# Round halogen front fog lamp, right-hand side

## Who needs it and why
- Drivers in fog need a short, wide, low beam that does not light the fog above it.
- Mechanics set the beam height on the fitted lamp. Owners change the bulb.
- Yearly volume: 150,000.

## What it fits
Positions are seen from behind and measured from the beam axis.
- Bumper opening: 102 mm round. The skin sweeps back 11° toward the car's outer side.
- M5 screws at 64 mm left, 28 mm up, and at 40 mm right, 57.5 mm down.
- Bumper pocket 18 mm wide, centred 35 mm right, its end 62 mm up.
- Aim is set from the front with a 6 mm hexagon key, through a hole 47 mm left, 55 mm down.
- Standard 12 V, 55 W H11 bulb, cap PGJ19-2. The car's plug comes from below.

## Targets
- Room: 145 x 145 mm seen from behind, 120 mm deep with the bulb.
- Mass: 0.4 kg at most.
- Beam: ECE R19 class F3, with light to at least 30° either side.
- Aim: at least 1° up and 5° down from the factory setting.
- One turn of the key moves the beam 0.5° at most.
- Turning the key too far must break nothing. It must also bear 100 N of leaning.
- The setting holds under road vibration.
- The bulb changes from behind without tools.

## Environment
- Outside air from -40 to +50 °C; the lamp may burn for hours at a standstill.
- Road spray, dust and stones. Mist inside must clear by itself.

## The maker
- A plastics and rubber moulding shop with a small assembly line.
- It has no glassmaking and no vacuum metal coating.
- No lamp can be held in a fixture for hours after assembly.

# The design

## What the beam and the key ask for

Three demands shape the lamp: a flat-topped beam 60° wide, 6° of aim set from the front, and a drive that cannot be forced. Lengths along the beam count from the bulb's reference plane. The H11 filament lies 25 to 29.5 mm ahead of it, and the capsule ends at 44 mm.

The bulb's right-angle connector reaches 25 mm behind that plane. The 120 mm depth therefore leaves 95 mm for reflector and lens.

## Tilt the reflector, not the lamp

Tilting the whole lamp would be simple, but the glass stands in a 102 mm opening. Its front edge is about 44 mm ahead of the filament, so 5° moves it 44 × sin 5° = 3.8 mm. A 97 mm lens, centred at the factory setting, has only about 2.5 mm of gap. The adjuster would also carry the entire lamp.

I fix housing, lens and bulb, and tilt only the reflector. Its pivot line passes through the middle of the filament, 27.25 mm ahead, so tilting does not move the mirror off its light source.

## Spread the light in the mirror

A plain parabola with a fluted lens is the usual alternative. To bend light 30° sideways, flutes on the inside of the glass need flanks of about 50°, which are deep and scatter light. I use a smooth lens and seven upright mirror facets, set at 0°, ±40°, ±50° and ±58°.

In plan, a ray leaves at twice the facet's angle less its own. The 50° facet catches rays from about 64°, and sends them out at 2 × 50 − 64 = 36°.

Each facet is a parabolic trough in height. Its upper half is focused on the filament's rear end and its lower half on the front end, so the filament's images hang below the cut-off. One focus in the middle would put part of each image above it. A flat hood and the bulb's blackened tip screen upward light.

## An aim drive without an end stop

A screw pushing the reflector would need stops. With 2 N·m on the key, an M6 screw could push with roughly 2000 / (0.2 × 6) = 1,700 N against one, far too much for a moulded reflector.

I use an eccentric that turns all the way round. It has 1.2 mm of throw and moves an arm 21.5 mm below the pivots. Past either extreme, the beam simply comes back.

The key enters beside the lens and turns a worm shaft. The worm drives a 42-tooth gear on an upright stem, which carries the eccentric into the lamp through an O-ring. The factory setting is 51.4° round from the highest beam. Upward travel is asin(1.2 × (1 − cos 51.4°) / 21.5) = 1.2°; downward it is asin(1.2 × (1 + cos 51.4°) / 21.5) = 5.2°. That takes 21 turns from end to end.

At the fastest point a turn moves the beam 1.2 × (2π / 42) / 21.5 = 0.48°, against 0.5° allowed. Even 6° of range at 0.5° a turn needs 2π × 3 / 0.5 = 38 teeth. In module 0.9 a gear 20 mm across has only 20, and would move the beam up to 1.0° a turn; 42 would make it 40 mm across. I use module 0.45, which fits 42 teeth into 20 mm. Range and fineness both hold for a throw of 1.16 to 1.25 mm.

The worm's pitch diameter is 11.1 mm and its module 0.45, giving a lead angle of 2.3°. It locks if friction exceeds tan 2.3° × cos 20° = 0.04. The worm leans by the same angle, so the gear's teeth can be straight.

## Keeping the reflector against the eccentric

A stainless spring presses the reflector forward, 24 mm above the pivots. It has 0.7 mm wire, a 7.6 mm outside diameter and six working coils. Its rate is 70,000 × 0.7⁴ / (8 × 6.9³ × 6) = 1.07 N/mm. Compressed from 25 to 16 mm it gives 9.6 N, and over the tilt about 7 to 10 N. The arm then bears at most 10.1 × 24 / 21.5 = 11.3 N.

The reflector's pins snap into two separate posts. The posts flex, because the reflector's material is brittle. Each post has a tenon in a housing slot; a screw only keeps it in.

## Heat, spray and mist

The hood above the bulb may reach about 240 °C in still air of 50 °C, an estimate still to be tested. PBT melts below that, so the reflector is a phenolic thermoset, bakelite. The housing is PBT-GF30 with walls of about 2 mm.

A sealed lamp would load its lens. If the air inside warms by 80 K, pressure rises 80 / 293 = 0.27 bar, or about 170 N over a 90 mm circle. One vent would breathe, but give no through-flow. I use a high and a low vent, each with a polyester felt disc and a rubber elbow that points down, the lower one obliquely. The narrowest elbow bore is 7 mm.

## Glass that holds itself while the bead cures

The lens is bought pressed glass, 4 mm thick and 160 g, to withstand stones. It sits in silicone with 0.9 mm under its foot. Three unevenly spaced lugs let it fit one way only, and three housing catches hold them while the silicone cures. The catches sit 0.4 mm above the lugs, to allow for scatter in the glass.

## Tools for 150,000 a year

At this volume every plastic piece earns an injection mould. The housing is pulled along the beam, with one slide from below for the stem's barrel and the worm's box. Its bayonet slots and tabs therefore open along the pull.

The reflector comes from a thermoset injection mould with a polished core, and is lacquered here. The bright metal film must come from an outside coater.

Gear and worm are unlike plastics, PA6-GF30 and acetal. The shaft's collar is acetal, the pivot blocks PBT-GF30 and the elbows injection-moulded EPDM. Felt is cut on a steel-rule die and the spring is coiled. Bulb, lens, O-ring, stem clip, screws, washers and silicone are bought.

## Assembly from the open front

The gear, with its greased O-ring, goes up the barrel and is clipped from inside. The worm is screwed in past the gear from the front, and its collar snaps on behind. Pivot blocks and spring follow. The reflector is then pushed in: a cone finds the spring and the pins snap home. Silicone, lens, bulb and the vents with their filters finish the lamp.

## Check against the brief

**Room and mass.** Met: about 128 x 129 mm of 145 x 145, 104 mm deep of 120, and 0.35 kg of 0.4.

**Bumper.** Met: the glass is about 97 mm across where it passes the skin's 102 mm opening, and its face slants 11°. A 10 x 6.5 mm slot and a 6.5 mm hole take the screws; a tongue about 16 mm wide, ending 60 mm up, enters the 18 mm pocket, which ends at 62 mm. The key's line runs 47 mm left and, level with the lens face, 52 + 77 × tan 2.3° = 55 mm down, as its hole asks.

**Beam.** The 50° facets send light out to 36° in plan, but R19 and the spread must be tested on coated samples. The outside mirror coating is not settled.

**Aim.** A turn is met, at most 0.48° against 0.5°. The range is 1.2° up and 5.2° down at nominal sizes, against 1° and 5°. The spare 0.2° is only 0.07 mm at the arm, so the parts' scatter at factory aiming must be added up before release.

**Key loads.** Over-turning is met, as there is no stop. Under 100 N, the worm's shoulder bears on at least 22 mm², so about 4.5 MPa; the box wall behind it is to be tested. Greased, the key should need about 0.02 N·m, also to be tested.

**Vibration.** To be tested, since grease lowers the friction that locks the worm.

**Bulb.** The seat is drawn for PGJ19-2 and squeezes the sealing ring by 0.6 mm. It must be gauged against IEC 60061 before the tool is cut. Changing the bulb without tools is met, but the upper elbow must first be turned aside. The lower elbow's mouth reaches to 13 mm from the axis, just below the connector, whose latches stand 14.7 mm out. The car's plug would strike it, so the elbow must be turned straight down, and the room then tested.

**Environment.** Cold, heat, spray, stones and clearing of mist are to be tested. Hood temperature comes first, because it may rule out the reflector's grade: 240 °C is more than common phenolics bear for long. The reflector needs a grade rated for that heat, or a hood further from the bulb.

**Other weak spots.** The fine teeth mesh only 0.9 mm deep, and play in the bearings can take about 0.4 mm of that, so the drive must be tried with parts at their limits of size. The collar is a tight snap and needs a small press. The felt keeps out splashes, but is not a waterproof membrane.

design.py (build123d, millimetres) builds the pieces and their assembly, and ends with product, the parts list, where each made piece names the folder of its shop programs. Its other words: bodies: what moves as one, the first standing still; joins: how the copies of a body hold; joints: a tree, each at 0 in the pose drawn; holds_by: the pair that keeps a setting, or hand, or load; flexible: thin and springy; stops: copies that meet at the end of a range; couples: gears, screws, belts and cables; followers: pushed along until they touch; springs: their two ends; order: each copy with the way it comes from, and how far; show: about six seconds of the product at work; stands: false if it is held, hung or bolted down; mounted: what a wall, door or bench holds; bends: pressed aside as the other moves; part_of: the larger machine; in_place: wound, tied or threaded where it sits; yearly: how many are made in a year; spec: the ratings, loads, sizes and flows of such a product; turn: leaves its place by turning; lead: screwed in along its way. Part 1 of 2:

FILE: design.py
"""Round halogen front fog lamp. y runs forward along the beam from the bulb's reference plane; x and z count from the bulb's axis."""
from functools import cache
from math import acos, asin, cos, degrees, pi, radians, sin, tan

from build123d import *


AXIS_HEIGHT = 69
WALL, DRAFT, LEAST_DRAFT, PLAY = 2, 1, 0.55, 0.2

# Cup. An outline is a list of corners: x, z, radius.
CUP_R, DOME_R = 47.5, 41
BACK_Y, DOME_EDGE_Y, SHOULDER_Y = -5, -2, 3
RIM_R, RIM_BACK_Y, RIM_Y = 52.5, 30, 38
GROOVE_IN, GROOVE_OUT, GROOVE_Y, BOND = 47.2, 51.2, 32.5, 0.9  # lens groove
PAD_Y, PAD_ROOT_Y = -6, 8
CHEEKS = [(35, -28, 4), (48.8, -14, 10), (48.8, 14, 10), (35, 28, 4), (-35, 28, 4), (-48.8, 14, 10), (-48.8, -14, 10), (-35, -28, 4)]
RIGHT_PAD = [(15, -7, 3), (46.5, -7, 3), (46.5, 6.5, 3), (15, 6.5, 3)]
LEFT_PAD = [(-17.5, 7, 3), (-46.5, 7, 3), (-46.5, -7, 3), (-42, -7, 1), (-40.5, -17.8, 3), (-17.5, -17.8, 3)]
PLATEAU, PLATEAU_Y = [(21.5, -3, 1), (19.5, -19, 1), (35, -19, 1), (39.5, -3, 1)], -5.2
HOLLOW, HOLLOW_Y = [(-10.5, 17, 1), (10.5, 17, 1), (10.5, 45, 1), (-10.5, 45, 1)], -1.5
BOSS_Z, BOSS_R, BOSS_HOLE, BOSS_Y = 22.3, 3.3, 3.2, -6.5
BOSS_RIBS, BOSS_REACH, BOSS_RIB_T = range(-15, 200, 42), 7.5, 1.2
TOP_FIN, LEFT_FIN, FIN_T, FIN_Y = (0, 29, 14), (-31.5, 1.3, 15.5), 2.2, -11.5  # x, z, length
NOTCH_X, NOTCH_Z, NOTCH_Y = -18, -17, 11.5
LEDGE, LEDGE_Y = (-20.3, -29, 6, 1.6), 6  # ties the barrel to the notch: x, z, width, height
STEP, STEP_H = (-14.5, -43, 7, 14), 0.3  # raised strip on the shoulder, beside the notch
PIP, PIP_Y = (15.5, -20, 1.7), -4.5

# Mounting tabs, for M5 screws
TAB_Y, TAB_T, TAB_WALL, TAB_ROOT_R, TAB_REACH = 15, 2.5, 1.6, 55, 85
SLOT_TAB = [(-36, 29, 2), (-67.5, 41, 5), (-77.5, 21.5, 5), (-42, 9, 2)]
HOLE_TAB = [(14, -41, 2), (33, -71.5, 8), (55.6, -59, 8), (36, -28, 2)]
TONGUE = [(27, 20, 2), (43, 20, 2), (43, 60, 3), (27, 60, 3)]
TABS = (SLOT_TAB, HOLE_TAB, TONGUE)
RAMP_Z, RAMP_ANGLE = 53.5, 28
SLOT_AT, SLOT_LENGTH, HOLE_AT, FIXING_D = (-64, 28), 10, (40, -57.5), 6.5
RIM_LUG, RIM_LUG_Y = [(-59.5, 5.5, 1.5), (-50, 5.5, 1), (-50, 13, 1), (-59.5, 16, 1)], 28
RIM_EARS = ([(43.5, 29.5, 1), (48, 27.5, 4), (52.2, 22, 4), (52.2, 9, 1), (43.5, 9, 1)], [(-42.5, 30, 0.5), (-42.3, 35, 0.5), (-36, 35.8, 0.5), (-36, 30, 0.5)])
TONGUE_FOOT, TONGUE_FOOT_Y = [(18.5, 42, 0.5), (27.5, 36.5, 0.5), (27.5, 40.5, 0.5), (18.5, 45.5, 0.5)], 20
BAND, BAND_Y = [(-46, 16.5, 0.5), (-42, 15, 0.5), (-35, 27, 0.5), (-38.8, 29.5, 0.5), (-43.6, 24, 30)], 9

# H11 bulb and its seat: cap PGJ19-2, IEC 60061 sheet 7004-110
FLANGE_D, FLANGE_Y, FLANGE_T = 33, -6.9, 2.5
RING_D, RING_Y, RING_LIP, NECK_D = 31, -2.3, 0.9, 19.8  # the ring's flared lip
LUG_R, LUG_T, LUGS = 12.5, 0.6, ((90, 7), (210, 5.5), (330, 5.5))  # angle, width; as on a bulb maker's data sheet, the twist is an estimate
LEAF_T, LEAF_W, LEAF_ARC, LEAF_CREST = 0.4, 1.8, 65, 10.7  # the cap's side spring, under the wide lug
CAPSULE_D, TIP_Y, FILAMENT_Y, FILAMENT_L = 11.5, 44, 25, 4.5
PLUG_Y, SHROUD_W, SHROUD_H, SHROUD_Z, MOUTH_Z = -15.4, 25.4, 15.7, -17, -25
BULB_BODY, PLUG_TUBE, PLUG_POCKET, POCKET_DEPTH, BLADE_X, LATCH_X, HOLDER_Y = (0, 1.5, 22.6, 16), (21.6, 11.9), (18.8, 8.8), 14, 3.2, 14.7, 10
SEAT_T, SEAT_BORE, SEAT_R, SEAT_COLLAR_Y, TWIST, PLUG_SWING_R = 2.9, 20.2, 19.5, -7, 40, 28.1
LEAD_IN, LEAD_IN_ANGLE = 3, 15  # ramps that draw the lugs up and bend the ring's lip back by 0.6, with about 40 N
DETENT_R, DETENT_DEPTH = 1.5, 0.3  # the side spring clicks into a notch, and presses the neck on to two flats

# Vents
UPPER_VENT, LOWER_VENT, UPPER_TURN, LOWER_TURN = (-22.5, 22), (32, -24), -5, 52
UPPER_COLLAR = [(*UPPER_VENT, 12.7)]
LOWER_COLLAR = [(18.5, -12, 14), (18.5, -38.5, 12), (46, -38.5, 13), (46, -16.5, 3), (39, -12, 4)]
COLLAR_Y, COLLAR_WALL, WELL_Y = -12.5, 1.4, 1
SPIGOT_D, SPIGOT_BORE, SPIGOT_GROOVE, SPIGOT_Y, FILTER_D, FILTER_T = 12.7, 8.6, 0.2, -6.5, 12.5, 3
SOCKET_D, SOCKET_Y, BEAD, BEAD_Y = 11.7, -9.3, 0.3, -2  # the socket's bead lies in the spigot's groove
SLEEVE_D, SLEEVE_Y = 17, -11.5
TUBE_D, TUBE_BORE, TUBE_Y, LONG_LEG, SHORT_LEG, MOUTH_SLANT = 11.4, 7.6, -18.7, 27.5, 19.5, 42

# Worm drive, with mesh and eyes greased. The worm leans by its lead angle, so that the gear's teeth are straight and leave the mould
MODULE, TEETH, PRESSURE, BACKLASH = 0.45, 42, 20, 0.16
GEAR_X, GEAR_Y, GEAR_Z, GEAR_W = -32, 3, -52, 9.5
WORM_PITCH_D = 11.1
LEAD_ANGLE = degrees(asin(MODULE / WORM_PITCH_D))
WORM_LEAD = pi * MODULE / cos(radians(LEAD_ANGLE))
WORM_R, WORM_ROOT_R = WORM_PITCH_D / 2 + MODULE, WORM_PITCH_D / 2 - 1.25 * MODULE
WORM_X = GEAR_X - (MODULE * TEETH + WORM_PITCH_D) / 2
WORM_AXIS = Vector(0, cos(radians(LEAD_ANGLE)), -sin(radians(LEAD_ANGLE)))
WORM = Plane((WORM_X, GEAR_Y, GEAR_Z), x_dir=(1, 0, 0), z_dir=WORM_AXIS)
BOX_BACK, WORM_END, HEAD_END, HEAD_L = -12.5, 10.5, 50, 8  # along the worm, from the mesh
JOURNAL_D, SHANK_D, HEAD_D, WORM_BORE, KEY, KEY_DEPTH = 8, 10.5, 14, 4.4, 6.15, 7  # socket for a 6 mm hexagon key, ISO 2936
COLLAR_D, COLLAR_T, COLLAR_LAND, BARB = 15.6, 3, 1.5, 0.3
BOX_Y, BOX_STEP_Y, BOX_DRAFT, BOX_BACK_T, BOX_FRONT_T = 50, 5, 5, 3, 2.5
REAR_BOX = [(-56.5, -31.5, 3), (-58.7, -50.5, 1.3), (-37.5, -50.5, 1.3), (-37.5, -44.5, 1), (-34.7, -44.5, 1.3), (-33.5, -31.5, 3)]
FRONT_BOX = [(-57, -28.3, 3), (-59.3, -51, 0.5), (-38, -51, 0.5), (-38, -28.3, 0.5)]
REAR_ROOM = [(-54.6, -33.5, 1), (-58.5, -70, 1), (-28, -70, 1), (-29, -35.5, 0.5), (-38, -35.5, 0.5), (-38.2, -33.5, 0.5)]
FRONT_ROOM = [(-55, -30.3, 1), (-59.3, -70.5, 1), (-27.5, -70.5, 1), (-28.5, -30.3, 1)]
DATE_AT, DATE_D, MONTHS = (2.3, -13), 9.5, 12  # on the box's back, from the worm's axis
BOX_PIP = (-52.7, -28.3, 0.7)

# Barrel and stem
BARREL_R, BARREL_TOP, BARREL_BOTTOM, NECK_R, PATCH_TOP = 9.6, -22, -36.5, 8.3, -25.5
SWELLING, SWELLING_Y = [(0, -17), (6.8, -17, 0.6), (6.6, -15), (5.1, -12), (4.9, -5.5), (0, -3)], -1.5  # over the stem: radius, z
STEM_D, SEAL_D, SEAL_CORD, GLAND_Z, GLAND_L = 15, 12, 2, -27.2, 2.8  # gland for a 12 x 2 O-ring, fitted with silicone grease
PILOT_D, STEM_TOP, FLOOR_Z = 8, -12, -17.3  # the stem's upper journal, in the cup's floor
CLIP_D, CLIP_T, CLIP_OD, CLIP_Z = 6, 0.7, 12, -14.7  # DIN 6799 clip, clear of the floor so that the stem has end play

# A greased eccentric on the stem rocks the reflector by its arm. It turns all round, so the key meets no stop that it could force
CAM_D, THROW, CAM_Z, CAM_BOTTOM, CAM_TURN = 8.8, 1.2, -21.5, -25.3, 6 * 360 / TEETH
ARM_Z, ARM_W, ARM_T, ARM_WEB_Y, WINDOW_W = CAM_Z - 0.8, 5.5, 3.8, 17, 9
ARM_TIP = GEAR_Y + CAM_D / 2 + THROW * cos(radians(CAM_TURN))

# Reflector, pivots and spring
FOCUS_Y, FILAMENT_D, DIP = FILAMENT_Y + FILAMENT_L / 2, 1.4, 0.6
FACETS = ((0, 15), (40, 16.5), (50, 17.5), (58, 20.5))  # from the middle outward: angle to the lamp's axis, distance from the filament
BOWL_R, BOWL_T, BOWL_HOLE, BOWL_Y, BOWL_LEAN, HOOD_Y, HOOD_Z = 39.2, 2.4, 23, 51, 11, 58, 29.5
PIVOT_D, PIVOT_END, PIN_BEVEL, WEB_T, WEB_Y = 4, 41.6, 30, 4.6, 15
POST_X, POST_T, POST_W, POST_Y, POST_RAMP, BLOCK_Y, FOOT_T, TENON_L = 39.8, 2.4, 8.4, 34, 20, 3, 2.5, 6
CRUSH_R, CRUSH = 0.4, 0.04  # ribs on the tenon's edges, and how far each stands over the slot
SCREW_X, SCREW_D, SCREW_L, SCREW_PILOT, SCREW_BOSS = 35.2, 2.9, 9.5, 2.3, 6.2
WASHER_BORE, WASHER_D, WASHER_T = 3.2, 7, 0.5
SPRING_Z, SPRING_Y, SPRING_D, SPRING_WIRE, SPRING_COILS, SPRING_L, SPRING_FREE = 24, HOLLOW_Y + WALL, 7.6, 0.7, 6, 16, 25
SPRING_CUP, SPRING_CONE = 4, 7
WEB_X = POST_X - 0.05

# Lens. Its three lugs are unevenly spaced, so it fits one way only; each lies in a notch of the rim, under a catch
LENS_T, LENS_Y, LENS_SLANT, LENS_INNER_R = 4, 71, 11, 45
CATCHES, LENS_LUG_R, LENS_LUG_W, LENS_LUG_Y, LENS_LUG_TOP = (50, 155, 300), 54.2, 6, 36.5, 44
CATCH_T, CATCH_BARB, CATCH_Y, CATCH_RAMP, CATCH_GAP = 1.5, 0.6, 47.5, 25, 0.4


def across(y):
    """The plane square to the beam at y, with x and z as its axes."""
    return Plane.XZ.offset(-y)


def prism(outline, start, end, taper=DRAFT, inset=0, edge=0):
    """An outline (one corner: a circle) drawn at y = start, narrowing toward y = end, where its edge may be rounded."""
    with BuildPart() as p:
        with BuildSketch(across(start)):
            if len(outline) == 1:
                with Locations(outline[0][:2]):
                    Circle(outline[0][2] - inset)
            else:
                with BuildLine():
                    FilletPolyline(*[c[:2] for c in outline], radius=[c[2] for c in outline], close=True)
                make_face()
                if inset:
                    offset(amount=-inset, kind=Kind.INTERSECTION)
        extrude(amount=abs(end - start), dir=(0, end - start, 0))
        draft(p.faces().sort_by(Axis.Y)[:] - p.faces().filter_by(Axis.Y), Plane((0, start, 0), z_dir=(0, end - start, 0)), taper)
        if edge:
            fillet(p.faces().filter_by(Axis.Y).sort_by(Axis.Y)[-1 if end > start else 0].edges(), edge)
    return p.part


def oblong(x, z, w, h, r=0.4):
    return [(x - w / 2, z - h / 2, r), (x + w / 2, z - h / 2, r), (x + w / 2, z + h / 2, r), (x - w / 2, z + h / 2, r)]


POST = oblong(POST_X + POST_T / 2, 0, POST_T, POST_W)


def turned(profile, axis=Axis.Y, arc=360):
    """A body of revolution from corners (radius, place along the axis, and a fillet if there is one)."""
    with BuildPart() as p:
        with BuildSketch(Plane.XY if axis == Axis.Y else Plane.XZ) as s:
            Polygon(*[c[:2] for c in profile], align=None)
            for c in profile:
                if len(c) == 3:
                    fillet(s.vertices().sort_by_distance(c[:2])[0], c[2])
        revolve(axis=axis, revolution_arc=arc)
    return p.part


def helix(inner, outer, lead, start, turns):
    """Single right-hand turns of a trapezoid about z; inner and outer are (radius, width), centred on z = start at +x."""
    with BuildPart() as turn:
        with BuildLine():
            Helix(lead, lead, outer[0])
        with BuildSketch(Plane.XZ):
            Polygon((inner[0], -inner[1] / 2), (outer[0], -outer[1] / 2), (outer[0], outer[1] / 2), (inner[0], inner[1] / 2), align=None)
        sweep(is_frenet=True)
    return [Pos(0, 0, start + k * lead) * turn.part for k in range(turns)]


def clocked(shape, *angles):
    """Copies about the lamp's axis, turned from +x toward +z."""
    return [Rot(0, -angle, 0) * shape for angle in angles]


def cup(inset=0):
    """The domed back, its shoulder and the side wall; with an inset, the room inside."""
    return turned([(0, BACK_Y + inset), (SEAT_R - 1, BACK_Y + inset), (DOME_R - inset, DOME_EDGE_Y + inset, 2.8 - inset),
                   (DOME_R + 0.5 - inset, SHOULDER_Y + inset, 0.6 + inset), (CUP_R - inset, SHOULDER_Y + 1.2 + inset, 3 - inset),
                   (CUP_R + 0.6 - inset, RIM_Y), (0, RIM_Y)])


def notch(inset=0):
    """The corner of the cup that makes way for the adjuster."""
    return prism(oblong(NOTCH_X - 20, NOTCH_Z - 20, 40, 40, 2), PAD_Y, NOTCH_Y - inset, inset=inset)


def tab(outline, inset=0, face=TAB_Y):
    """A tab from its seating face forward to the rim; the tongue's end is a ramp."""
    with BuildPart() as p:
        add(prism(outline, face, RIM_Y, -DRAFT, inset))
        if outline is TONGUE:
            split(bisect_by=across(face).shift_origin((0, face, RAMP_Z)).rotated((-RAMP_ANGLE, 0, 0)), keep=Keep.BOTTOM)
    return p.part


def barrel(r, bottom, top, edge=0):
    """An upright round about the stem, carried forward into the cup."""
    with BuildPart() as p:
        with BuildSketch(Plane.XY.offset(bottom)):
            with Locations((GEAR_X, GEAR_Y)):
                Circle(r)
                reach = NOTCH_Y + 1.5 - GEAR_Y
                flare = r + reach * tan(radians(DRAFT))
                Polygon((-r, 0), (r, 0), (flare, reach), (-flare, reach), align=None)
        extrude(amount=top - bottom)
        if edge:
            chamfer(p.faces().sort_by(Axis.Z)[-1].edges(), edge)
        split(bisect_by=Plane((0, GEAR_Y, bottom + PLAY)).rotated((-DRAFT, 0, 0)))
    return p.part


@cache
def barrel_bore():
    """A lead-in for the O-ring, and steps for the gear's journal, the gland and the stem."""
    pilot, seal, journal = ((d + PLAY) / 2 for d in (PILOT_D, SEAL_D, STEM_D))
    return Pos(GEAR_X, GEAR_Y) * turned([(0, CLIP_Z), (pilot, CLIP_Z), (pilot, FLOOR_Z), (seal, FLOOR_Z), (seal + 0.1, GLAND_Z), (journal - 0.02, GLAND_Z),
                                         (journal + 0.05, BARREL_BOTTOM + 1.5), (journal + 0.7, BARREL_BOTTOM - 0.5), (journal + 0.73, BARREL_BOTTOM - 3),
                                         (0, BARREL_BOTTOM - 3)], Axis.Z)


@cache
def box_room():
    # The room for worm and gear, open downward
    with BuildPart() as p:
        add(prism(REAR_ROOM, BOX_BACK, BOX_STEP_Y + 3, -0.3))
        add(prism(FRONT_ROOM, BOX_STEP_Y + WALL, BOX_Y, -BOX_DRAFT))
        split(bisect_by=WORM.offset(BOX_BACK + BOX_BACK_T))
        split(bisect_by=Plane((0, BOX_Y - BOX_FRONT_T, GEAR_Z), z_dir=(0, -1, 0)).rotated((DRAFT, 0, 0)))
    return p.part


def lens_room():
    return prism([(0, 0, RIM_R + 0.5)], RIM_Y, BOX_Y + 1, -DRAFT)


def eye(along, d):
    """A circle about the worm's axis."""
    return [(WORM_X, GEAR_Z + along * WORM_AXIS.Z, d / 2)]


def bearing(along, d):
    """The hole for a journal of the worm: close toward the gear, and higher for the worm's lean."""
    return oblong(*eye(along, d)[0][:2], d + PLAY, d + 2 * PLAY + 0.05, d / 2)


def worm_box():
    rear_eye, front_eye = BOX_BACK + BOX_BACK_T / 2, HEAD_END - HEAD_L / 2
    back_y = GEAR_Y + BOX_BACK - 1.5
    with BuildPart() as p:
        add(prism(REAR_BOX, back_y, BOX_STEP_Y + 1, -DRAFT))
        split(bisect_by=WORM.offset(BOX_BACK))
        fillet(p.faces().sort_by(Axis.Y)[0].edges(), 1)
        add(prism(eye(rear_eye, JOURNAL_D + 6), back_y, back_y + 3 * WALL, -DRAFT))
        split(bisect_by=WORM.offset(BOX_BACK))
        with BuildSketch(WORM.offset(BOX_BACK)):  # date wheel
            with Locations(DATE_AT):
                Circle(DATE_D / 2)
                Circle(DATE_D / 4 + 0.3, mode=Mode.SUBTRACT)
                with PolarLocations(DATE_D * 3 / 8, MONTHS):
                    Rectangle(DATE_D / 3, 0.5, mode=Mode.SUBTRACT)
                SlotOverall(DATE_D / 3, 0.9, rotation=60)
        extrude(amount=0.5, mode=Mode.SUBTRACT)
        add(prism(FRONT_BOX, BOX_STEP_Y, BOX_Y, -BOX_DRAFT))
        add(prism([BOX_PIP], BOX_STEP_Y + 12, BOX_STEP_Y + 0.3, LEAST_DRAFT))
        add(prism(eye(front_eye, HEAD_D + 5), BOX_Y, BOX_Y - 4))
        add(prism(oblong(GEAR_X - BARREL_R / 2, BARREL_TOP - 4, BARREL_R + 0.8, 8.4), NOTCH_Y - 1, RIM_BACK_Y + 1, -DRAFT))
        add(box_room(), mode=Mode.SUBTRACT)
        add(prism(bearing(rear_eye, JOURNAL_D), back_y + 3 * WALL, back_y, -0.3), mode=Mode.SUBTRACT)
    return p.part


def spigot():
    r = SPIGOT_D / 2
    return turned([(0, SHOULDER_Y + 4), (r + 0.12, SHOULDER_Y + 4), (r + 0.04, BEAD_Y + 1.2), (r - SPIGOT_GROOVE, BEAD_Y + 0.5), (r - SPIGOT_GROOVE, BEAD_Y - 0.6),
                   (r, BEAD_Y - 1), (r - 0.03, SPIGOT_Y, 0.6), (0, SPIGOT_Y)])

@cache
def housing_outside():
    """All that is seen from behind, still solid."""
    with BuildPart() as ears:
        for outline in TABS:
            add(tab(outline))
            with BuildPart(mode=Mode.SUBTRACT):  # the root is cored out as far as the rim
                add(prism(outline, TAB_Y - 1, RIM_BACK_Y + 0.3, inset=TAB_WALL))
                add(prism([(0, 0, TAB_ROOT_R)], TAB_Y - 1, RIM_Y), mode=Mode.INTERSECT)
                if outline is HOLE_TAB:
                    split(bisect_by=Plane.YZ.offset(LOWER_VENT[0] + 4.5).rotated((0, 0, DRAFT)), keep=Keep.BOTTOM)
        add(prism(RIM_LUG, RIM_LUG_Y, RIM_Y, -DRAFT))
        add(prism(LOWER_COLLAR, COLLAR_Y, RIM_Y, -0.6))
        add(prism(LOWER_COLLAR, COLLAR_Y, RIM_BACK_Y + 0.3, 0.6, COLLAR_WALL), mode=Mode.SUBTRACT)
        add(prism([(0, 0, PLUG_SWING_R)], COLLAR_Y, SEAT_COLLAR_Y), mode=Mode.SUBTRACT)
    with BuildPart() as p:
        add(cup())
        add(turned([(CUP_R - 1, RIM_BACK_Y - 1.3), (RIM_R - 0.1, RIM_BACK_Y, 0.8), (RIM_R, RIM_Y), (CUP_R - 1, RIM_Y)]))
        add(prism(CHEEKS, RIM_BACK_Y + 1, SHOULDER_Y + 1.6, 0.6, -0.3, edge=2))
        with BuildPart():
            add(prism(oblong(*STEP), PAD_Y, RIM_BACK_Y + 1, -DRAFT))
            add(cup(-STEP_H), mode=Mode.INTERSECT)
        add(notch(), mode=Mode.SUBTRACT)
        add(prism(oblong(*LEDGE), NOTCH_Y + 1, LEDGE_Y))
        add(prism([PIP], DOME_EDGE_Y, PIP_Y))
        add([prism(ear, RIM_BACK_Y + 0.2, RIM_Y, -DRAFT) for ear in RIM_EARS])
        add(prism(HOLLOW, PAD_Y, HOLLOW_Y, 10), mode=Mode.SUBTRACT)
        add(prism(PLATEAU, 0, PLATEAU_Y, 3, edge=0.5))
        add(prism(RIGHT_PAD, PAD_ROOT_Y, PAD_Y, edge=1.5))
        add(prism(LEFT_PAD, NOTCH_Y + 0.5, PAD_Y, edge=1.2))
        add(Pos(GEAR_X, SWELLING_Y) * turned(SWELLING, Axis.Z))
        add(prism(TONGUE_FOOT, TONGUE_FOOT_Y, RIM_BACK_Y + 1, -DRAFT))
        add(prism(BAND, BAND_Y, RIM_BACK_Y + 1, -DRAFT))
        # ribbed boss and fins
        for angle in BOSS_RIBS:
            add(Pos(0, 0, BOSS_Z) * Rot(0, -angle, 0) * prism(oblong(BOSS_REACH / 2, 0, BOSS_REACH, BOSS_RIB_T), 0, BOSS_Y + 2))
        for side in (-1, 1):
            add(prism(oblong(side * (BOSS_REACH - 0.3), BOSS_Z + 2.2, BOSS_RIB_T, 10), 0, BOSS_Y + 1.7))
        add(prism([(0, BOSS_Z, BOSS_R)], 0, BOSS_Y))
        add(prism([(0, BOSS_Z, BOSS_HOLE / 2)], BOSS_Y, HOLLOW_Y), mode=Mode.SUBTRACT)
        for x, z, length in (TOP_FIN, LEFT_FIN):
            add(prism(oblong(x, z, length, FIN_T, 0.9), 0, FIN_Y, edge=0.5))
        # bulb seat
        add(prism([(0, 0, SEAT_R)], 0, SEAT_COLLAR_Y, edge=0.4))
        add(prism([(0, 0, FLANGE_D / 2 + 0.8)], SEAT_COLLAR_Y, -SEAT_T), mode=Mode.SUBTRACT)
        # vent collars and spigots
        add(prism(UPPER_COLLAR, COLLAR_Y, SHOULDER_Y + 3, -DRAFT))
        add(prism(UPPER_COLLAR, COLLAR_Y, WELL_Y, inset=COLLAR_WALL), mode=Mode.SUBTRACT)
        add(prism(LOWER_COLLAR, COLLAR_Y, WELL_Y, inset=COLLAR_WALL / 2), mode=Mode.SUBTRACT)
        add(ears.part)
        for vent in (UPPER_VENT, LOWER_VENT):
            add(Pos(vent[0], 0, vent[1]) * spigot())
        # adjuster
        add(barrel(NECK_R, BARREL_TOP - 1, NOTCH_Z))
        add(barrel(BARREL_R, BARREL_BOTTOM - PLAY, BARREL_TOP, edge=1))
        with BuildPart():  # raised patch on the barrel
            add(barrel(BARREL_R + 0.3, BARREL_BOTTOM - PLAY, PATCH_TOP))
            split(bisect_by=Plane.YZ.offset(GEAR_X + 0.5))
        add(worm_box())
    return p.part


@cache
def housing_inside():
    # All that is hollowed out from the front
    floor = PAD_Y + WALL
    with BuildPart() as p:
        add(cup(WALL))
        add(prism(RIGHT_PAD, PAD_ROOT_Y, floor, inset=WALL))
        add(prism(LEFT_PAD, NOTCH_Y + 0.5, floor, inset=WALL))
        with BuildPart(mode=Mode.SUBTRACT):  # the far sides of notch, hollow, seat and wells
            add(notch(-WALL))
            add(prism(HOLLOW, PAD_Y, HOLLOW_Y + WALL, 10, -WALL))
            add(prism([(0, 0, SEAT_R)], PAD_Y, 0))
            add(prism(UPPER_COLLAR, PAD_Y, WELL_Y + WALL, inset=-0.4))
            add(prism(LOWER_COLLAR, PAD_Y, WELL_Y + WALL, inset=-0.4))
        # window through which the reflector's arm reaches the eccentric
        add(prism(oblong(GEAR_X, (FLOOR_Z + CAM_BOTTOM) / 2 - 0.15, WINDOW_W, FLOOR_Z - CAM_BOTTOM, 1), NOTCH_Y + WALL + 1, GEAR_Y))
        with BuildPart(mode=Mode.PRIVATE) as socket:  # each pivot block stands in a slot, beside a screw boss
            add(prism(oblong(POST_X + 2.2, 0, 7.6, POST_W + 2 * WALL), BLOCK_Y, PAD_Y, -LEAST_DRAFT))
            add(prism([(SCREW_X, 0, SCREW_BOSS / 2 + 0.1)], BLOCK_Y, PAD_Y, -LEAST_DRAFT))
            add(prism(POST, BLOCK_Y, floor, LEAST_DRAFT), mode=Mode.SUBTRACT)
            add(prism([(SCREW_X, 0, SCREW_PILOT / 2)], BLOCK_Y, floor - 0.2, LEAST_DRAFT), mode=Mode.SUBTRACT)
        add(clocked(socket.part, 0, 180), mode=Mode.SUBTRACT)
        with BuildPart(mode=Mode.SUBTRACT):  # cup that grips the spring's end coil
            add(prism([(0, SPRING_Z, SPRING_D / 2 + WALL)], SPRING_Y - 1, SPRING_Y + SPRING_CUP))
            add(prism([(0, SPRING_Z, SPRING_D / 2 - 0.04)], SPRING_Y, SPRING_Y + SPRING_CUP, -2), mode=Mode.SUBTRACT)
        # bayonet: bore with two flats and a notch, three slots with their ramps, and stops at both ends of the twist
        add(prism([(0, 0, SEAT_BORE / 2)], 0, -SEAT_T - 1, 0.3))
        add(clocked(prism(oblong(NECK_D / 2 + 1, 0, 2, 6), -SEAT_T, 0, 0.3), *[angle for angle, _ in LUGS[1:]]), mode=Mode.SUBTRACT)
        add(clocked(prism([(SEAT_BORE / 2 + DETENT_DEPTH - DETENT_R, 0, DETENT_R)], 0, -SEAT_T - 1, 0.3), LUGS[0][0]))
        for angle, width in LUGS:
            slot = prism(oblong(LUG_R - 2.5, -0.2, 6, width + 0.5), 0, -SEAT_T - 1, 0.3)
            ramp = Pos(0, 0, -width / 2 - LEAD_IN) * Rot(LEAD_IN_ANGLE, 0, 0) * prism(oblong(LUG_R - 2.5, LEAD_IN / 2, 5.9, LEAD_IN + 1), 1.5, 0)
            add(clocked(slot + ramp, angle + TWIST))
            for turn, side in ((angle, -1), (angle + TWIST, 1)):
                add(clocked(prism(oblong(LUG_R - 0.3, side * (width / 2 + 1.05), 3, 2), -1, 2), turn), mode=Mode.SUBTRACT)
        for vent in (UPPER_VENT, LOWER_VENT):
            add(prism([(*vent, SPIGOT_BORE / 2)], SHOULDER_Y + 5, SPIGOT_Y - 1, 0.6))
        # lens groove with its notches, room for the lens and the worm's front eye
        add(turned([(GROOVE_IN + 0.1, GROOVE_Y), (GROOVE_OUT - 0.1, GROOVE_Y), (GROOVE_OUT, RIM_Y), (GROOVE_IN, RIM_Y)]))
        add(clocked(prism(oblong(RIM_R, 0, 6, LENS_LUG_W + PLAY), LENS_LUG_Y, RIM_Y, -3), *CATCHES))
        add(lens_room())
        add(prism(bearing(HEAD_END - HEAD_L / 2, HEAD_D), BOX_Y - 4, BOX_Y, -0.3))
        # the tabs are channels whose sides fall away toward their ends
        add(Rot(0, 170, 0) * turned([(RIM_R + 0.5, RIM_Y), (RIM_R + 0.7, GROOVE_Y), (RIM_R + 5, GROOVE_Y), (TAB_REACH, TAB_Y + 4), (TAB_REACH, RIM_Y)], arc=300))
        for outline in TABS:
            with BuildPart():
                add(tab(outline, TAB_WALL, TAB_Y + TAB_T))
                add(prism([(0, 0, TAB_ROOT_R + TAB_WALL)], TAB_Y, RIM_Y), mode=Mode.SUBTRACT)
        add(prism(oblong(*SLOT_AT, SLOT_LENGTH, FIXING_D, FIXING_D / 2 - 0.1), TAB_Y + TAB_T + 1, TAB_Y - 1))
        add(prism([(*HOLE_AT, FIXING_D / 2)], TAB_Y + TAB_T + 1, TAB_Y - 1))
    return p.part


def catch_windows():
    """Openings from the tabs' pockets up to the barbs, outside the seal."""
    inner, outer = RIM_R + 0.3, LENS_LUG_R + PLAY
    return clocked(prism(oblong((inner + outer) / 2, 0, outer - inner, LENS_LUG_W + 1), LENS_LUG_TOP + CATCH_GAP, RIM_BACK_Y - 1, -LEAST_DRAFT), *CATCHES)


def catches():
    barb, back = LENS_LUG_R - CATCH_BARB, LENS_LUG_R + PLAY + CATCH_T
    with BuildPart() as p:
        add(prism(oblong((barb + back) / 2, 0, back - barb, LENS_LUG_W - 0.5), CATCH_Y, GROOVE_Y - 1, -LEAST_DRAFT))
        split(bisect_by=Plane.YZ.offset(barb).shift_origin((barb, LENS_LUG_TOP + CATCH_GAP + 0.6, 0)).rotated((0, 0, -CATCH_RAMP)))
    return clocked(p.part, *CATCHES)


def make_housing():
    with BuildPart() as p:
        add(housing_outside())
        add(housing_inside(), mode=Mode.SUBTRACT)
        add(catches())
        add([barrel_bore(), *catch_windows()], mode=Mode.SUBTRACT)
    return p.part


def bowl(wall=0):
    """Seven upright facets fan the beam out 40 degrees each way. Each is a parabolic trough with focal lengths of its own: its upper half is
    focused on the filament's rear end and its lower half on the front end, so that every image of the filament hangs below the cut-off."""
    reach = BOWL_R + 4
    with BuildPart() as p:
        Box(2 * reach, 2 * reach, 2 * BOWL_R + 2)
        for angle, distance in FACETS:
            shift = FILAMENT_L / 2 * cos(radians(angle))
            for turn in sorted({angle, -angle}):
                with BuildSketch(Plane.YZ.rotated((0, 0, turn))):
                    with BuildLine():
                        upper, lower = (Bezier((-distance - wall, 0), (-distance - wall, z / 2), (z * z / (4 * focal + 2 * wall) - distance - wall, z))
                                        for z, focal in ((reach, distance - shift), (-reach, distance + shift)))
                        Polyline(upper @ 1, (2 * reach, reach), (2 * reach, -reach), lower @ 1)
                    make_face()
                extrude(amount=2 * reach, both=True, mode=Mode.INTERSECT)
    return Pos(0, FOCUS_Y, -FILAMENT_D / 2) * Rot(-DIP, 0, 0) * p.part


@cache
def shell(inset=0):
    """The bowl runs on into a matt rim with a flat hood; with an inset, the room inside. Hood and the bulb's black top screen the filament from above."""
    with BuildPart() as p:
        add(prism([(0, 0, BOWL_R - inset)], HOOD_Y, 0))
        split(bisect_by=Plane((0, HOOD_Y, HOOD_Z - inset)).rotated((DRAFT, 0, 0)), keep=Keep.BOTTOM)
        add(bowl(BOWL_T - inset), mode=Mode.INTERSECT)
    return p.part


MOUTH = across(BOWL_Y).rotated((-BOWL_LEAN, 0, 0))
WEB_ENDS = [Plane((side * (WEB_X + (FOCUS_Y - WEB_Y) * tan(radians(LEAST_DRAFT))), FOCUS_Y, 0), z_dir=(side, tan(radians(DRAFT)), 0)) for side in (1, -1)]


def make_reflector():
    # Bowl with two pivot pins on webs, an arm for the eccentric and a cone that finds the spring
    pad_y = SPRING_Y + SPRING_L
    with BuildPart() as p:
        add(prism(oblong(GEAR_X, ARM_Z, ARM_W, ARM_T), ARM_TIP - 1, FOCUS_Y, -LEAST_DRAFT))
        with Locations((GEAR_X, FOCUS_Y, CAM_Z)):  # the arm's tip is crowned
            Cylinder(FOCUS_Y - ARM_TIP, 2 * ARM_W, rotation=(0, 90, 0), mode=Mode.INTERSECT)
        extrude(p.faces().sort_by(Axis.Y)[-1], amount=HOOD_Y - FOCUS_Y, taper=-LEAST_DRAFT)
        add(prism(oblong(GEAR_X / 2, ARM_Z, -GEAR_X, BOWL_T), ARM_WEB_Y, HOOD_Y, -LEAST_DRAFT))
        add(shell())
        add(prism(oblong(0, 0, 2 * WEB_X, WEB_T, 0.5), WEB_Y, HOOD_Y, -LEAST_DRAFT, edge=0.4))
        for end in WEB_ENDS:  # ahead of the pins the webs' ends lean inward, to leave the core
            split(bisect_by=end, keep=Keep.BOTTOM)
        with BuildPart(mode=Mode.PRIVATE) as pin:  # bevelled behind, like a latch
            with Locations((PIVOT_END, FOCUS_Y, 0)):
                Cylinder(PIVOT_D / 2, PIVOT_END - BOWL_R, rotation=(0, 90, 0), align=(Align.CENTER, Align.CENTER, Align.MAX))
            split(bisect_by=Plane((PIVOT_END, FOCUS_Y - 0.2, 0), z_dir=(-1, 0, 0)).rotated((0, 0, -PIN_BEVEL)))
        add(clocked(pin.part, 0, 180))
        add(prism([(0, SPRING_Z, SPRING_D / 2 + PLAY)], pad_y, FOCUS_Y + 3, -DRAFT))
        add(prism([(0, SPRING_Z, SPRING_D / 2 - SPRING_WIRE - PLAY)], pad_y, pad_y - SPRING_CONE, 15))
        add(shell(BOWL_T), mode=Mode.SUBTRACT)
        add(prism([(0, 0, BOWL_HOLE / 2)], 0, FOCUS_Y), mode=Mode.SUBTRACT)
        split(bisect_by=MOUTH)
    return p.part


def pivot_bore():
    r, root, tip = (PIVOT_D + PLAY) / 2, POST_X - 15, POST_X + POST_T
    return Pos(0, FOCUS_Y) * Rot(0, 90, 0) * turned([(0, root), (r + 0.16, root), (r - 0.01, tip), (0, tip)], Axis.Z)


def make_pivot_block():
    # A springy post with a funnel, into which the reflector's pin snaps. Its tenon locates it, and the screw only keeps it in
    top, toe = BLOCK_Y + FOOT_T, SCREW_X - WASHER_D / 2 - 0.3
    with BuildPart() as p:
        with BuildSketch(across(top)):
            with Locations((toe, 0)):
                RectangleRounded(POST_X + POST_T - toe, POST_W, 0.4, align=(Align.MIN, Align.CENTER))
            with Locations((SCREW_X, 0)):
                Circle(WASHER_BORE / 2, mode=Mode.SUBTRACT)
        extrude(amount=FOOT_T)
        add(prism(POST, BLOCK_Y, BLOCK_Y - TENON_L, LEAST_DRAFT, PLAY / 2))
        for side in (-1, 1):  # crush ribs take up the tenon's play in height
            add(prism([(POST_X + POST_T / 2, side * (POST_W / 2 + CRUSH - CRUSH_R), CRUSH_R)], BLOCK_Y, BLOCK_Y - TENON_L + 1, LEAST_DRAFT))
        add(prism(POST, top, POST_Y, LEAST_DRAFT))
        add(prism(oblong(POST_X + 0.6, 0, 2.8, POST_W - 0.4, 1), top, top + 1, 40))  # haunch at the post's root
        add(prism(oblong(PIVOT_END - 0.25 - PIVOT_D, 0, 2 * PIVOT_D, POST_W - 1.6, 2), POST_Y, POST_Y - 4.5, POST_RAMP), mode=Mode.SUBTRACT)
        add(pivot_bore(), mode=Mode.SUBTRACT)
    return p.part


def make_block_screw():
    r = SCREW_D / 2
    return turned([(0, -SCREW_L), (0.3, -SCREW_L), (r, 2.3 - SCREW_L), (r, 0), (2.75, 0), (2.75, 1.4), (1.8, 2.4), (0, 2.4)], Axis.Z)


def make_block_washer():
    return turned([(WASHER_BORE / 2, 0), (WASHER_D / 2, 0), (WASHER_D / 2, WASHER_T), (WASHER_BORE / 2, WASHER_T)], Axis.Z)


def make_aim_spring():
    # Keeps the arm on the eccentric and takes the play out of the pivots, with 7 to 10 N
    with BuildPart() as p:
        with BuildSketch():
            Circle(SPRING_D / 2)
            Circle(SPRING_D / 2 - SPRING_WIRE, mode=Mode.SUBTRACT)
        extrude(amount=SPRING_L)
    return p.part


def gear_outline():
    """Involute teeth, each flank an arc through three of its points."""
    pitch_r = MODULE * TEETH / 2
    base, root, tip = pitch_r * cos(radians(PRESSURE)), pitch_r - 1.25 * MODULE, pitch_r + MODULE
    involute = lambda r: tan(acos(base / r)) - acos(base / r)
    half = lambda r: (pi * MODULE / 2 - BACKLASH / 2) / (2 * pitch_r) + involute(pitch_r) - involute(max(r, base))
    with BuildSketch() as s:
        with BuildLine():
            for k in range(TEETH):
                at = lambda r, side, k=k: Vector(r, 0).rotate(Axis.Z, k * 360 / TEETH + side * degrees(half(r)))
                for side in (-1, 1):
                    ThreePointArc(at(root, side), at(pitch_r, side), at(tip, side))
                Line(at(tip, -1), at(tip, 1))
                Line(at(root, 1), at(root, -1, k + 1))
        make_face()
    return s.sketch


@cache
def gear_core():
    bottom, gland = GEAR_Z - GEAR_W / 2, GLAND_Z - GLAND_L - WALL
    with BuildPart() as p:
        add(turned([(0, bottom), (5.7, bottom), (5.4, gland, 0.6), (4, gland, 0.6), (3.9, CAM_BOTTOM - WALL, 0.5), (1.4, CAM_BOTTOM - WALL),
                    (1.25, STEM_TOP - WALL, 1), (0, STEM_TOP - WALL)], Axis.Z))
        add(Pos(0, THROW) * turned([(0, gland), (2.2, gland), (2.05, FLOOR_Z - WALL, 0.5), (0, FLOOR_Z - WALL)], Axis.Z))
    return p.part


def make_adjuster_gear():
    pilot, gland, groove_top = PILOT_D / 2, GLAND_Z - GLAND_L, CLIP_Z + CLIP_T + 0.05
    with BuildPart() as p:
        add(turned([(0, GEAR_Z), (STEM_D / 2 + 0.2, GEAR_Z), (STEM_D / 2, gland), (SEAL_D / 2, gland), (SEAL_D / 2 - 0.05, CAM_BOTTOM), (0, CAM_BOTTOM)], Axis.Z))
        with BuildSketch(Plane.XY.offset(CAM_BOTTOM)):
            with Locations((0, THROW)):
                Circle(CAM_D / 2)
        extrude(amount=FLOOR_Z - CAM_BOTTOM)
        add(turned([(0, FLOOR_Z), (pilot, FLOOR_Z), (pilot, CLIP_Z), (CLIP_D / 2, CLIP_Z), (CLIP_D / 2, groove_top), (pilot, groove_top),
                    (pilot, STEM_TOP - 1), (pilot - 1, STEM_TOP), (0, STEM_TOP)], Axis.Z))
        with BuildSketch(Plane.XY.offset(GEAR_Z - GEAR_W / 2)):
            add(gear_outline())
        extrude(amount=GEAR_W, taper=LEAST_DRAFT)
        add(gear_core(), mode=Mode.SUBTRACT)
    return p.part

@cache
def worm_cores():
    """The bore from the rear; and the funnel, the key's socket and the bore from the front."""
    rear, r, web = BOX_BACK - PLAY - COLLAR_T, WORM_BORE / 2, WORM_END + 2
    funnel, bore = HEAD_END - 2, KEY / 2 - 0.2
    with BuildPart() as front:
        add(turned([(0, web + WALL), (bore - 0.3, web + WALL, 1), (bore, funnel - 1), (HEAD_D / 2 - WALL, HEAD_END), (0, HEAD_END)], Axis.Z))
        with BuildSketch(Plane.XY.offset(funnel - KEY_DEPTH)):
            RegularPolygon(KEY / 2, 6, major_radius=False)
        extrude(amount=HEAD_END - funnel + KEY_DEPTH, taper=-LEAST_DRAFT)
    return turned([(0, rear), (r, rear), (r - 0.35, web, 1), (0, web)], Axis.Z), front.part


def make_worm_shaft():
    neck, shoulder, r = BOX_BACK - PLAY, BOX_BACK + BOX_BACK_T + 0.1, JOURNAL_D / 2
    barb, head = neck - COLLAR_LAND - 0.25, HEAD_END - HEAD_L
    width = lambda r: WORM_LEAD / 2 + BACKLASH / 2 + 2 * (r - WORM_PITCH_D / 2) * tan(radians(PRESSURE))
    with BuildPart() as p:
        add(turned([(0, neck - COLLAR_T), (r - BARB - 0.1, neck - COLLAR_T), (r, barb - 0.4), (r, barb), (r - BARB, barb), (r - BARB, neck), (r, neck),
                    (r, shoulder), (WORM_ROOT_R + 0.6, shoulder), (WORM_R, shoulder + 1.5), (WORM_R, WORM_END, 0.2), (SHANK_D / 2, WORM_END, 0.4),
                    (SHANK_D / 2, head - 2, 1), (HEAD_D / 2, head), (HEAD_D / 2, HEAD_END, 0.5), (0, HEAD_END)], Axis.Z))
        add(helix(*[(r, width(r)) for r in (WORM_ROOT_R, WORM_R + 0.2)], WORM_LEAD, -8 * WORM_LEAD, 14), mode=Mode.SUBTRACT)
        add(worm_cores(), mode=Mode.SUBTRACT)
    return p.part


def make_shaft_collar():
    bore, recess = JOURNAL_D / 2 - BARB + 0.02, JOURNAL_D / 2 + 0.6
    with BuildPart() as p:
        add(turned([(bore + 0.3, 0), (COLLAR_D / 2, 0), (COLLAR_D / 2 - 0.05, -COLLAR_T, 0.5), (recess, -COLLAR_T), (recess - 0.05, -COLLAR_LAND, 0.3),
                    (bore, -COLLAR_LAND), (bore, -0.5)], Axis.Z))
        with Locations((0, -recess, -COLLAR_T)):  # pip in the recess
            Box(1.4, 1, COLLAR_T - 1, align=(Align.CENTER, Align.CENTER, Align.MIN))
    return p.part


def elbow_cores(leg):
    """The bore of the leg, and the socket with the bore that meets it."""
    r, throat = SOCKET_D / 2, TUBE_BORE / 2 - 0.3
    return (Pos(0, TUBE_Y) * turned([(0, -leg), (TUBE_BORE / 2, -leg), (TUBE_BORE / 2, TUBE_BORE / 2, TUBE_BORE / 2 - 0.2), (0, TUBE_BORE / 2)], Axis.Z),
            turned([(0, TUBE_Y), (throat, TUBE_Y), (throat, SOCKET_Y), (r, SOCKET_Y), (r, BEAD_Y - 1), (r - BEAD, BEAD_Y, 1), (r, BEAD_Y + 1), (r, WELL_Y), (0, WELL_Y)]))


def elbow(leg, slant):
    r = TUBE_D / 2
    with BuildPart() as p:
        add(Pos(0, TUBE_Y) * turned([(0, -leg), (r, -leg), (r, r, r - 0.2), (0, r)], Axis.Z))
        if slant:
            split(bisect_by=Plane((0, TUBE_Y - r - 0.1, -leg)).rotated((slant, 0, 0)))
        add(turned([(0, TUBE_Y), (r - 0.15, TUBE_Y), (r - 0.15, SLEEVE_Y, 0.8), (SLEEVE_D / 2, SLEEVE_Y, 0.6), (SLEEVE_D / 2, WELL_Y), (0, WELL_Y)]))
        add(elbow_cores(leg), mode=Mode.SUBTRACT)
    return p.part


def make_upper_vent_elbow():
    return elbow(LONG_LEG, MOUTH_SLANT)


def make_lower_vent_elbow():
    return elbow(SHORT_LEG, 0)


def make_vent_filter():
    # Filter felt between spigot and elbow
    with BuildPart() as p:
        with BuildSketch():
            Circle(FILTER_D / 2)
        extrude(amount=FILTER_T)
    return p.part


def lens_lugs():
    root = GROOVE_IN + WALL
    return clocked(prism(oblong((root + LENS_LUG_R) / 2, 0, LENS_LUG_R - root, LENS_LUG_W, 0.5), LENS_LUG_Y, LENS_LUG_TOP, 0.3), *CATCHES)


def make_lens():
    # Pressed to this shape by a glassworks, with a skirt, a tongue and lugs; its face slants with the bumper
    def dome(profile, inset, edge):
        with BuildPart() as p:
            add(turned(profile))
            face = across(LENS_Y).rotated((0, 0, -LENS_SLANT)).offset(inset)
            split(bisect_by=face)
            fillet(p.faces().filter_by(face).edges(), edge)
        return p.part

    outer, foot, top = LENS_INNER_R + LENS_T, GROOVE_Y + BOND, 2 * LENS_Y
    with BuildPart() as p:
        add(dome([(0, RIM_Y), (GROOVE_IN + BOND, RIM_Y), (GROOVE_IN + BOND + 0.1, foot), (GROOVE_OUT - BOND - 0.1, foot), (GROOVE_OUT - BOND, LENS_LUG_TOP + 1, 0.5),
                  (outer, LENS_LUG_TOP + 2), (outer - 3, top), (0, top)], 0, LENS_T + 1))
        add(dome([(0, RIM_Y), (LENS_INNER_R, RIM_Y), (LENS_INNER_R - 3, top), (0, top)], LENS_T, 1), mode=Mode.SUBTRACT)
        add(lens_lugs())
    return p.part


def make_lens_seal():
    # The bead of adhesive between groove and tongue
    foot = GROOVE_Y + BOND
    with BuildPart() as p:
        add(turned([(GROOVE_IN + 0.1, GROOVE_Y), (GROOVE_OUT - 0.1, GROOVE_Y), (GROOVE_OUT, RIM_Y), (GROOVE_OUT - BOND - 0.06, RIM_Y), (GROOVE_OUT - BOND - 0.1, foot),
                    (GROOVE_IN + BOND + 0.1, foot), (GROOVE_IN + BOND, RIM_Y), (GROOVE_IN, RIM_Y)]))
        add(lens_lugs(), mode=Mode.SUBTRACT)
    return p.part


def make_bulb_base():
    """Flange, neck and the right-angle connector with its two blades."""
    with BuildPart() as p:
        add(turned([(0, 0), (NECK_D / 2, 0), (NECK_D / 2, FLANGE_Y), (FLANGE_D / 2, FLANGE_Y), (FLANGE_D / 2, FLANGE_Y - FLANGE_T, 0.8), (0, FLANGE_Y - FLANGE_T)]))
        add(prism(oblong(*BULB_BODY, 2.5), FLANGE_Y - 1, PLUG_Y - 6, edge=1.5))
        with BuildSketch(Plane.XY.offset(SHROUD_Z)):
            with Locations((0, PLUG_Y)):
                SlotOverall(*PLUG_TUBE)
        extrude(amount=13)
        with BuildSketch(Plane.XY.offset(MOUTH_Z)):
            with Locations((0, PLUG_Y)):
                SlotOverall(SHROUD_W, SHROUD_H)
        shroud = extrude(amount=SHROUD_Z - MOUTH_Z, mode=Mode.PRIVATE)
        add(shroud.fillet(0.6, shroud.faces().sort_by(Axis.Z)[-1].edges()))
        with BuildSketch(across(PLUG_Y)):  # latching ramps
            Polygon((-12, MOUTH_Z + 0.5), (12, MOUTH_Z + 0.5), (LATCH_X, MOUTH_Z + 2.5), (LATCH_X, MOUTH_Z + 3.3), (-LATCH_X, MOUTH_Z + 3.3), (-LATCH_X, MOUTH_Z + 2.5), align=None)
        extrude(amount=1, both=True)
        with BuildSketch(Plane.YZ):  # key
            back = PLUG_Y - SHROUD_H / 2
            Polygon((back + 1, SHROUD_Z - 0.7), (back - 1.7, SHROUD_Z - 0.7), (back - 1.7, SHROUD_Z - 3.3), (back + 1, SHROUD_Z - 5.5), align=None)
        extrude(amount=1.5, both=True)
        with BuildSketch(Plane.XY.offset(MOUTH_Z)):
            with Locations((0, PLUG_Y)):
                SlotOverall(*PLUG_POCKET)
        extrude(amount=POCKET_DEPTH, mode=Mode.SUBTRACT)
        with Locations(*[(x, PLUG_Y, MOUTH_Z + 10) for x in (-BLADE_X, BLADE_X)]):
            Box(0.8, 2.8, 9)
        pocket = turned([(NECK_D / 2 - 1.5, RING_Y), (NECK_D / 2, RING_Y), (NECK_D / 2, 0), (NECK_D / 2 - 1.5, 0)], arc=LEAF_ARC + 15)
        add([*clocked(pocket, LUGS[0][0] + 15), make_bulb_spring()], mode=Mode.SUBTRACT)
    return p.part


def make_bulb_ring():
    heel, foot = RING_D / 2 - 1.3, FLANGE_Y + 1.4
    return turned([(NECK_D / 2, FLANGE_Y), (heel, FLANGE_Y), (RING_D / 2, RING_Y), (RING_D / 2 - RING_LIP, RING_Y), (heel - 0.6, foot), (NECK_D / 2, foot)])


def make_bulb_spring():
    r, crest = NECK_D / 2 - LEAF_T, LEAF_CREST - LEAF_T / 2
    point = lambda r, angle: Vector(r, 0).rotate(Axis.Z, LUGS[0][0] + angle)
    with BuildPart() as p:
        with BuildSketch(across((RING_Y + LEAF_W) / 2)):
            with BuildLine():
                ThreePointArc(point(r, -LEAF_ARC - 20), point(r, -LEAF_ARC / 2), point(r, -9))
                Polyline(point(r, -9), point(crest, 0), point(r, 9))
                offset(amount=LEAF_T / 2)
            make_face()
        extrude(amount=LEAF_W)
    return p.part


def make_bulb_holder():
    with BuildPart() as p:
        add(turned([(0, 0), (NECK_D / 2, 0), (NECK_D / 2, LUG_T), (8.7, LUG_T), (8.7, 6), (8, 7), (8, HOLDER_Y, 0.5), (0, HOLDER_Y)]))
        with BuildSketch(across(LUG_T)):
            for angle, width in LUGS:
                Rectangle(LUG_R, width, rotation=angle, align=(Align.MIN, Align.CENTER))
            Circle(LUG_R, mode=Mode.INTERSECT)
        extrude(amount=LUG_T)
    return p.part


def make_bulb_capsule():
    # Its maker blackens the top 9 mm, which screens 30 to 45 degrees round the axis
    r = CAPSULE_D / 2
    return turned([(0, HOLDER_Y), (r - 1.5, HOLDER_Y), (r - 1.5, HOLDER_Y + 3), (r, HOLDER_Y + 5, 2), (r, TIP_Y - 6, 3), (1.8, TIP_Y - 3, 1), (1.4, TIP_Y, 0.6), (0, TIP_Y)])


def make_o_ring():
    with BuildPart() as p:
        Torus((SEAL_D + SEAL_CORD) / 2, SEAL_CORD / 2)
    return p.part


def make_stem_clip():
    with BuildPart() as p:
        with BuildSketch():
            Circle(CLIP_OD / 2)
            Circle(CLIP_D / 2, mode=Mode.SUBTRACT)
            Rectangle(CLIP_OD, 5.3, align=(Align.MIN, Align.CENTER), mode=Mode.SUBTRACT)
        extrude(amount=CLIP_T)
    return p.part


LAMP = Pos(0, 0, AXIS_HEIGHT)
VENTS = [LAMP * Pos(x, 0, z) * Rot(0, turn, 0) for (x, z), turn in ((UPPER_VENT, UPPER_TURN), (LOWER_VENT, LOWER_TURN))]
STEM = LAMP * Pos(GEAR_X, GEAR_Y, 0)
SIDES = [LAMP * Rot(0, turn, 0) for turn in (180, 0)]
SCREWS = [side * Pos(SCREW_X, BLOCK_Y + FOOT_T) * Rot(-90, 0, 0) for side in SIDES]

if __name__ == "__main__":
    block, washer, screw, vent_filter = make_pivot_block(), make_block_washer(), make_block_screw(), make_vent_filter()
    assembly = Compound(children=[
        LAMP * make_housing(),  # Housing-1
        LAMP * make_reflector(),  # Reflector-1
        *[side * block for side in SIDES],  # Pivot block
        *[place * washer for place in SCREWS],  # Block washer
        *[place * Pos(0, 0, WASHER_T) * screw for place in SCREWS],  # Block screw
        LAMP * Pos(0, SPRING_Y, SPRING_Z) * Rot(-90, 0, 0) * make_aim_spring(),  # Aim spring-1
        STEM * Rot(0, 0, CAM_TURN) * make_adjuster_gear(),  # Adjuster gear-1
        STEM * Pos(0, 0, GLAND_Z - GLAND_L + SEAL_CORD / 2) * make_o_ring(),  # O-ring-1
        STEM * Pos(0, 0, CLIP_Z) * Rot(0, 0, -90) * make_stem_clip(),  # Stem clip-1
        LAMP * WORM.location * make_worm_shaft(),  # Worm shaft-1
        LAMP * WORM.location * Pos(0, 0, BOX_BACK - PLAY) * make_shaft_collar(),  # Shaft collar-1
        LAMP * make_lens_seal(),  # Lens seal-1
        LAMP * make_lens(),  # Lens-1
        LAMP * make_bulb_base(),  # Bulb base-1
        LAMP * make_bulb_ring(),  # Bulb ring-1
        LAMP * make_bulb_spring(),  # Bulb spring-1
        LAMP * make_bulb_holder(),  # Bulb holder-1
        LAMP * make_bulb_capsule(),  # Bulb capsule-1
        VENTS[0] * make_upper_vent_elbow(),  # Upper vent elbow-1
        VENTS[1] * make_lower_vent_elbow(),  # Lower vent elbow-1
        *[vent * across(SOCKET_Y + FILTER_T).location * vent_filter for vent in VENTS],  # Vent filter
    ])


def at(x, y, z):
    return [x, y, z + AXIS_HEIGHT]


BULB = "H11 halogen bulb 12 V 55 W, cap PGJ19-2"
BULB_PARTS = ["Bulb base-1", "Bulb ring-1", "Bulb spring-1", "Bulb holder-1", "Bulb capsule-1"]
AIM_RANGE = [degrees(asin(THROW * (end - cos(radians(CAM_TURN))) / -CAM_Z)) for end in (-1, 1)]
KEY_DOWN = (180 - CAM_TURN) * TEETH  # degrees of the key to the lowest beam
OUTLET, INLET = (list((vent * Pos(0, TUBE_Y, -TUBE_D / 2)).position) for vent in VENTS)
product = {
    "name": "Halogen fog lamp",
    "yearly": 150000,
    "part_of": "car",
    "stands": False,
    "mounted": ["Housing-1"],
    "pieces": {
        "Housing": {"folder": "housing", "material": "PBT-GF30", "finish": "#33373b plastic"},
        "Reflector": {"folder": "reflector", "material": "bakelite", "finish": "chrome"},
        "Pivot block": {"folder": "pivot_block", "material": "PBT-GF30", "finish": "black plastic"},
        "Adjuster gear": {"folder": "adjuster_gear", "material": "PA6-GF30", "finish": "#24282b plastic"},
        "Worm shaft": {"folder": "worm_shaft", "material": "acetal (POM)", "finish": "#2c2f33 plastic"},
        "Shaft collar": {"folder": "shaft_collar", "material": "acetal (POM)", "finish": "#2c2f33 plastic"},
        "Upper vent elbow": {"folder": "upper_vent_elbow", "material": "rubber EPDM", "finish": "#454545 rubber"},
        "Lower vent elbow": {"folder": "lower_vent_elbow", "material": "rubber EPDM", "finish": "#454545 rubber"},
        "Vent filter": {"folder": "vent_filter", "material": "felt", "finish": "grey felt"},  # polyester needle felt, water-repellent
        "Aim spring": {"folder": "aim_spring", "material": "stainless steel 304", "finish": "stainless steel"},
        "Block screw": {"bought": f"TAPPING {SCREW_D}x{SCREW_L}"},
        "Block washer": {"bought": "ISO7089 M3"},
        "O-ring": {"bought": "ORING 12x2", "material": "rubber EPDM"},
        "Stem clip": {"bought": "DIN6799 6"},
        "Lens": {"bought": "pressed glass lens 101 mm", "material": "glass", "finish": "clear", "grams": 160},
        "Lens seal": {"bought": "silicone adhesive bead", "material": "silicone", "finish": "grey rubber", "grams": 4},
        "Bulb base": {"bought": BULB, "material": "PPS-GF40", "finish": "#50565c plastic", "grams": 12},
        "Bulb ring": {"bought": BULB, "material": "silicone", "finish": "#b5432a rubber", "grams": 2},
        "Bulb spring": {"bought": BULB, "material": "stainless spring steel 301", "finish": "stainless steel", "flexible": True},
        "Bulb holder": {"bought": BULB, "material": "stainless steel 304", "finish": "stainless steel", "grams": 4},
        "Bulb capsule": {"bought": BULB, "material": "glass", "finish": "clear", "grams": 3},
    },
    "bodies": {"frame": ["Housing-1"], "worm": ["Worm shaft-1", "Shaft collar-1"], "gear": ["Adjuster gear-1", "O-ring-1", "Stem clip-1"],
               "reflector": ["Reflector-1"], "bulb": BULB_PARTS},
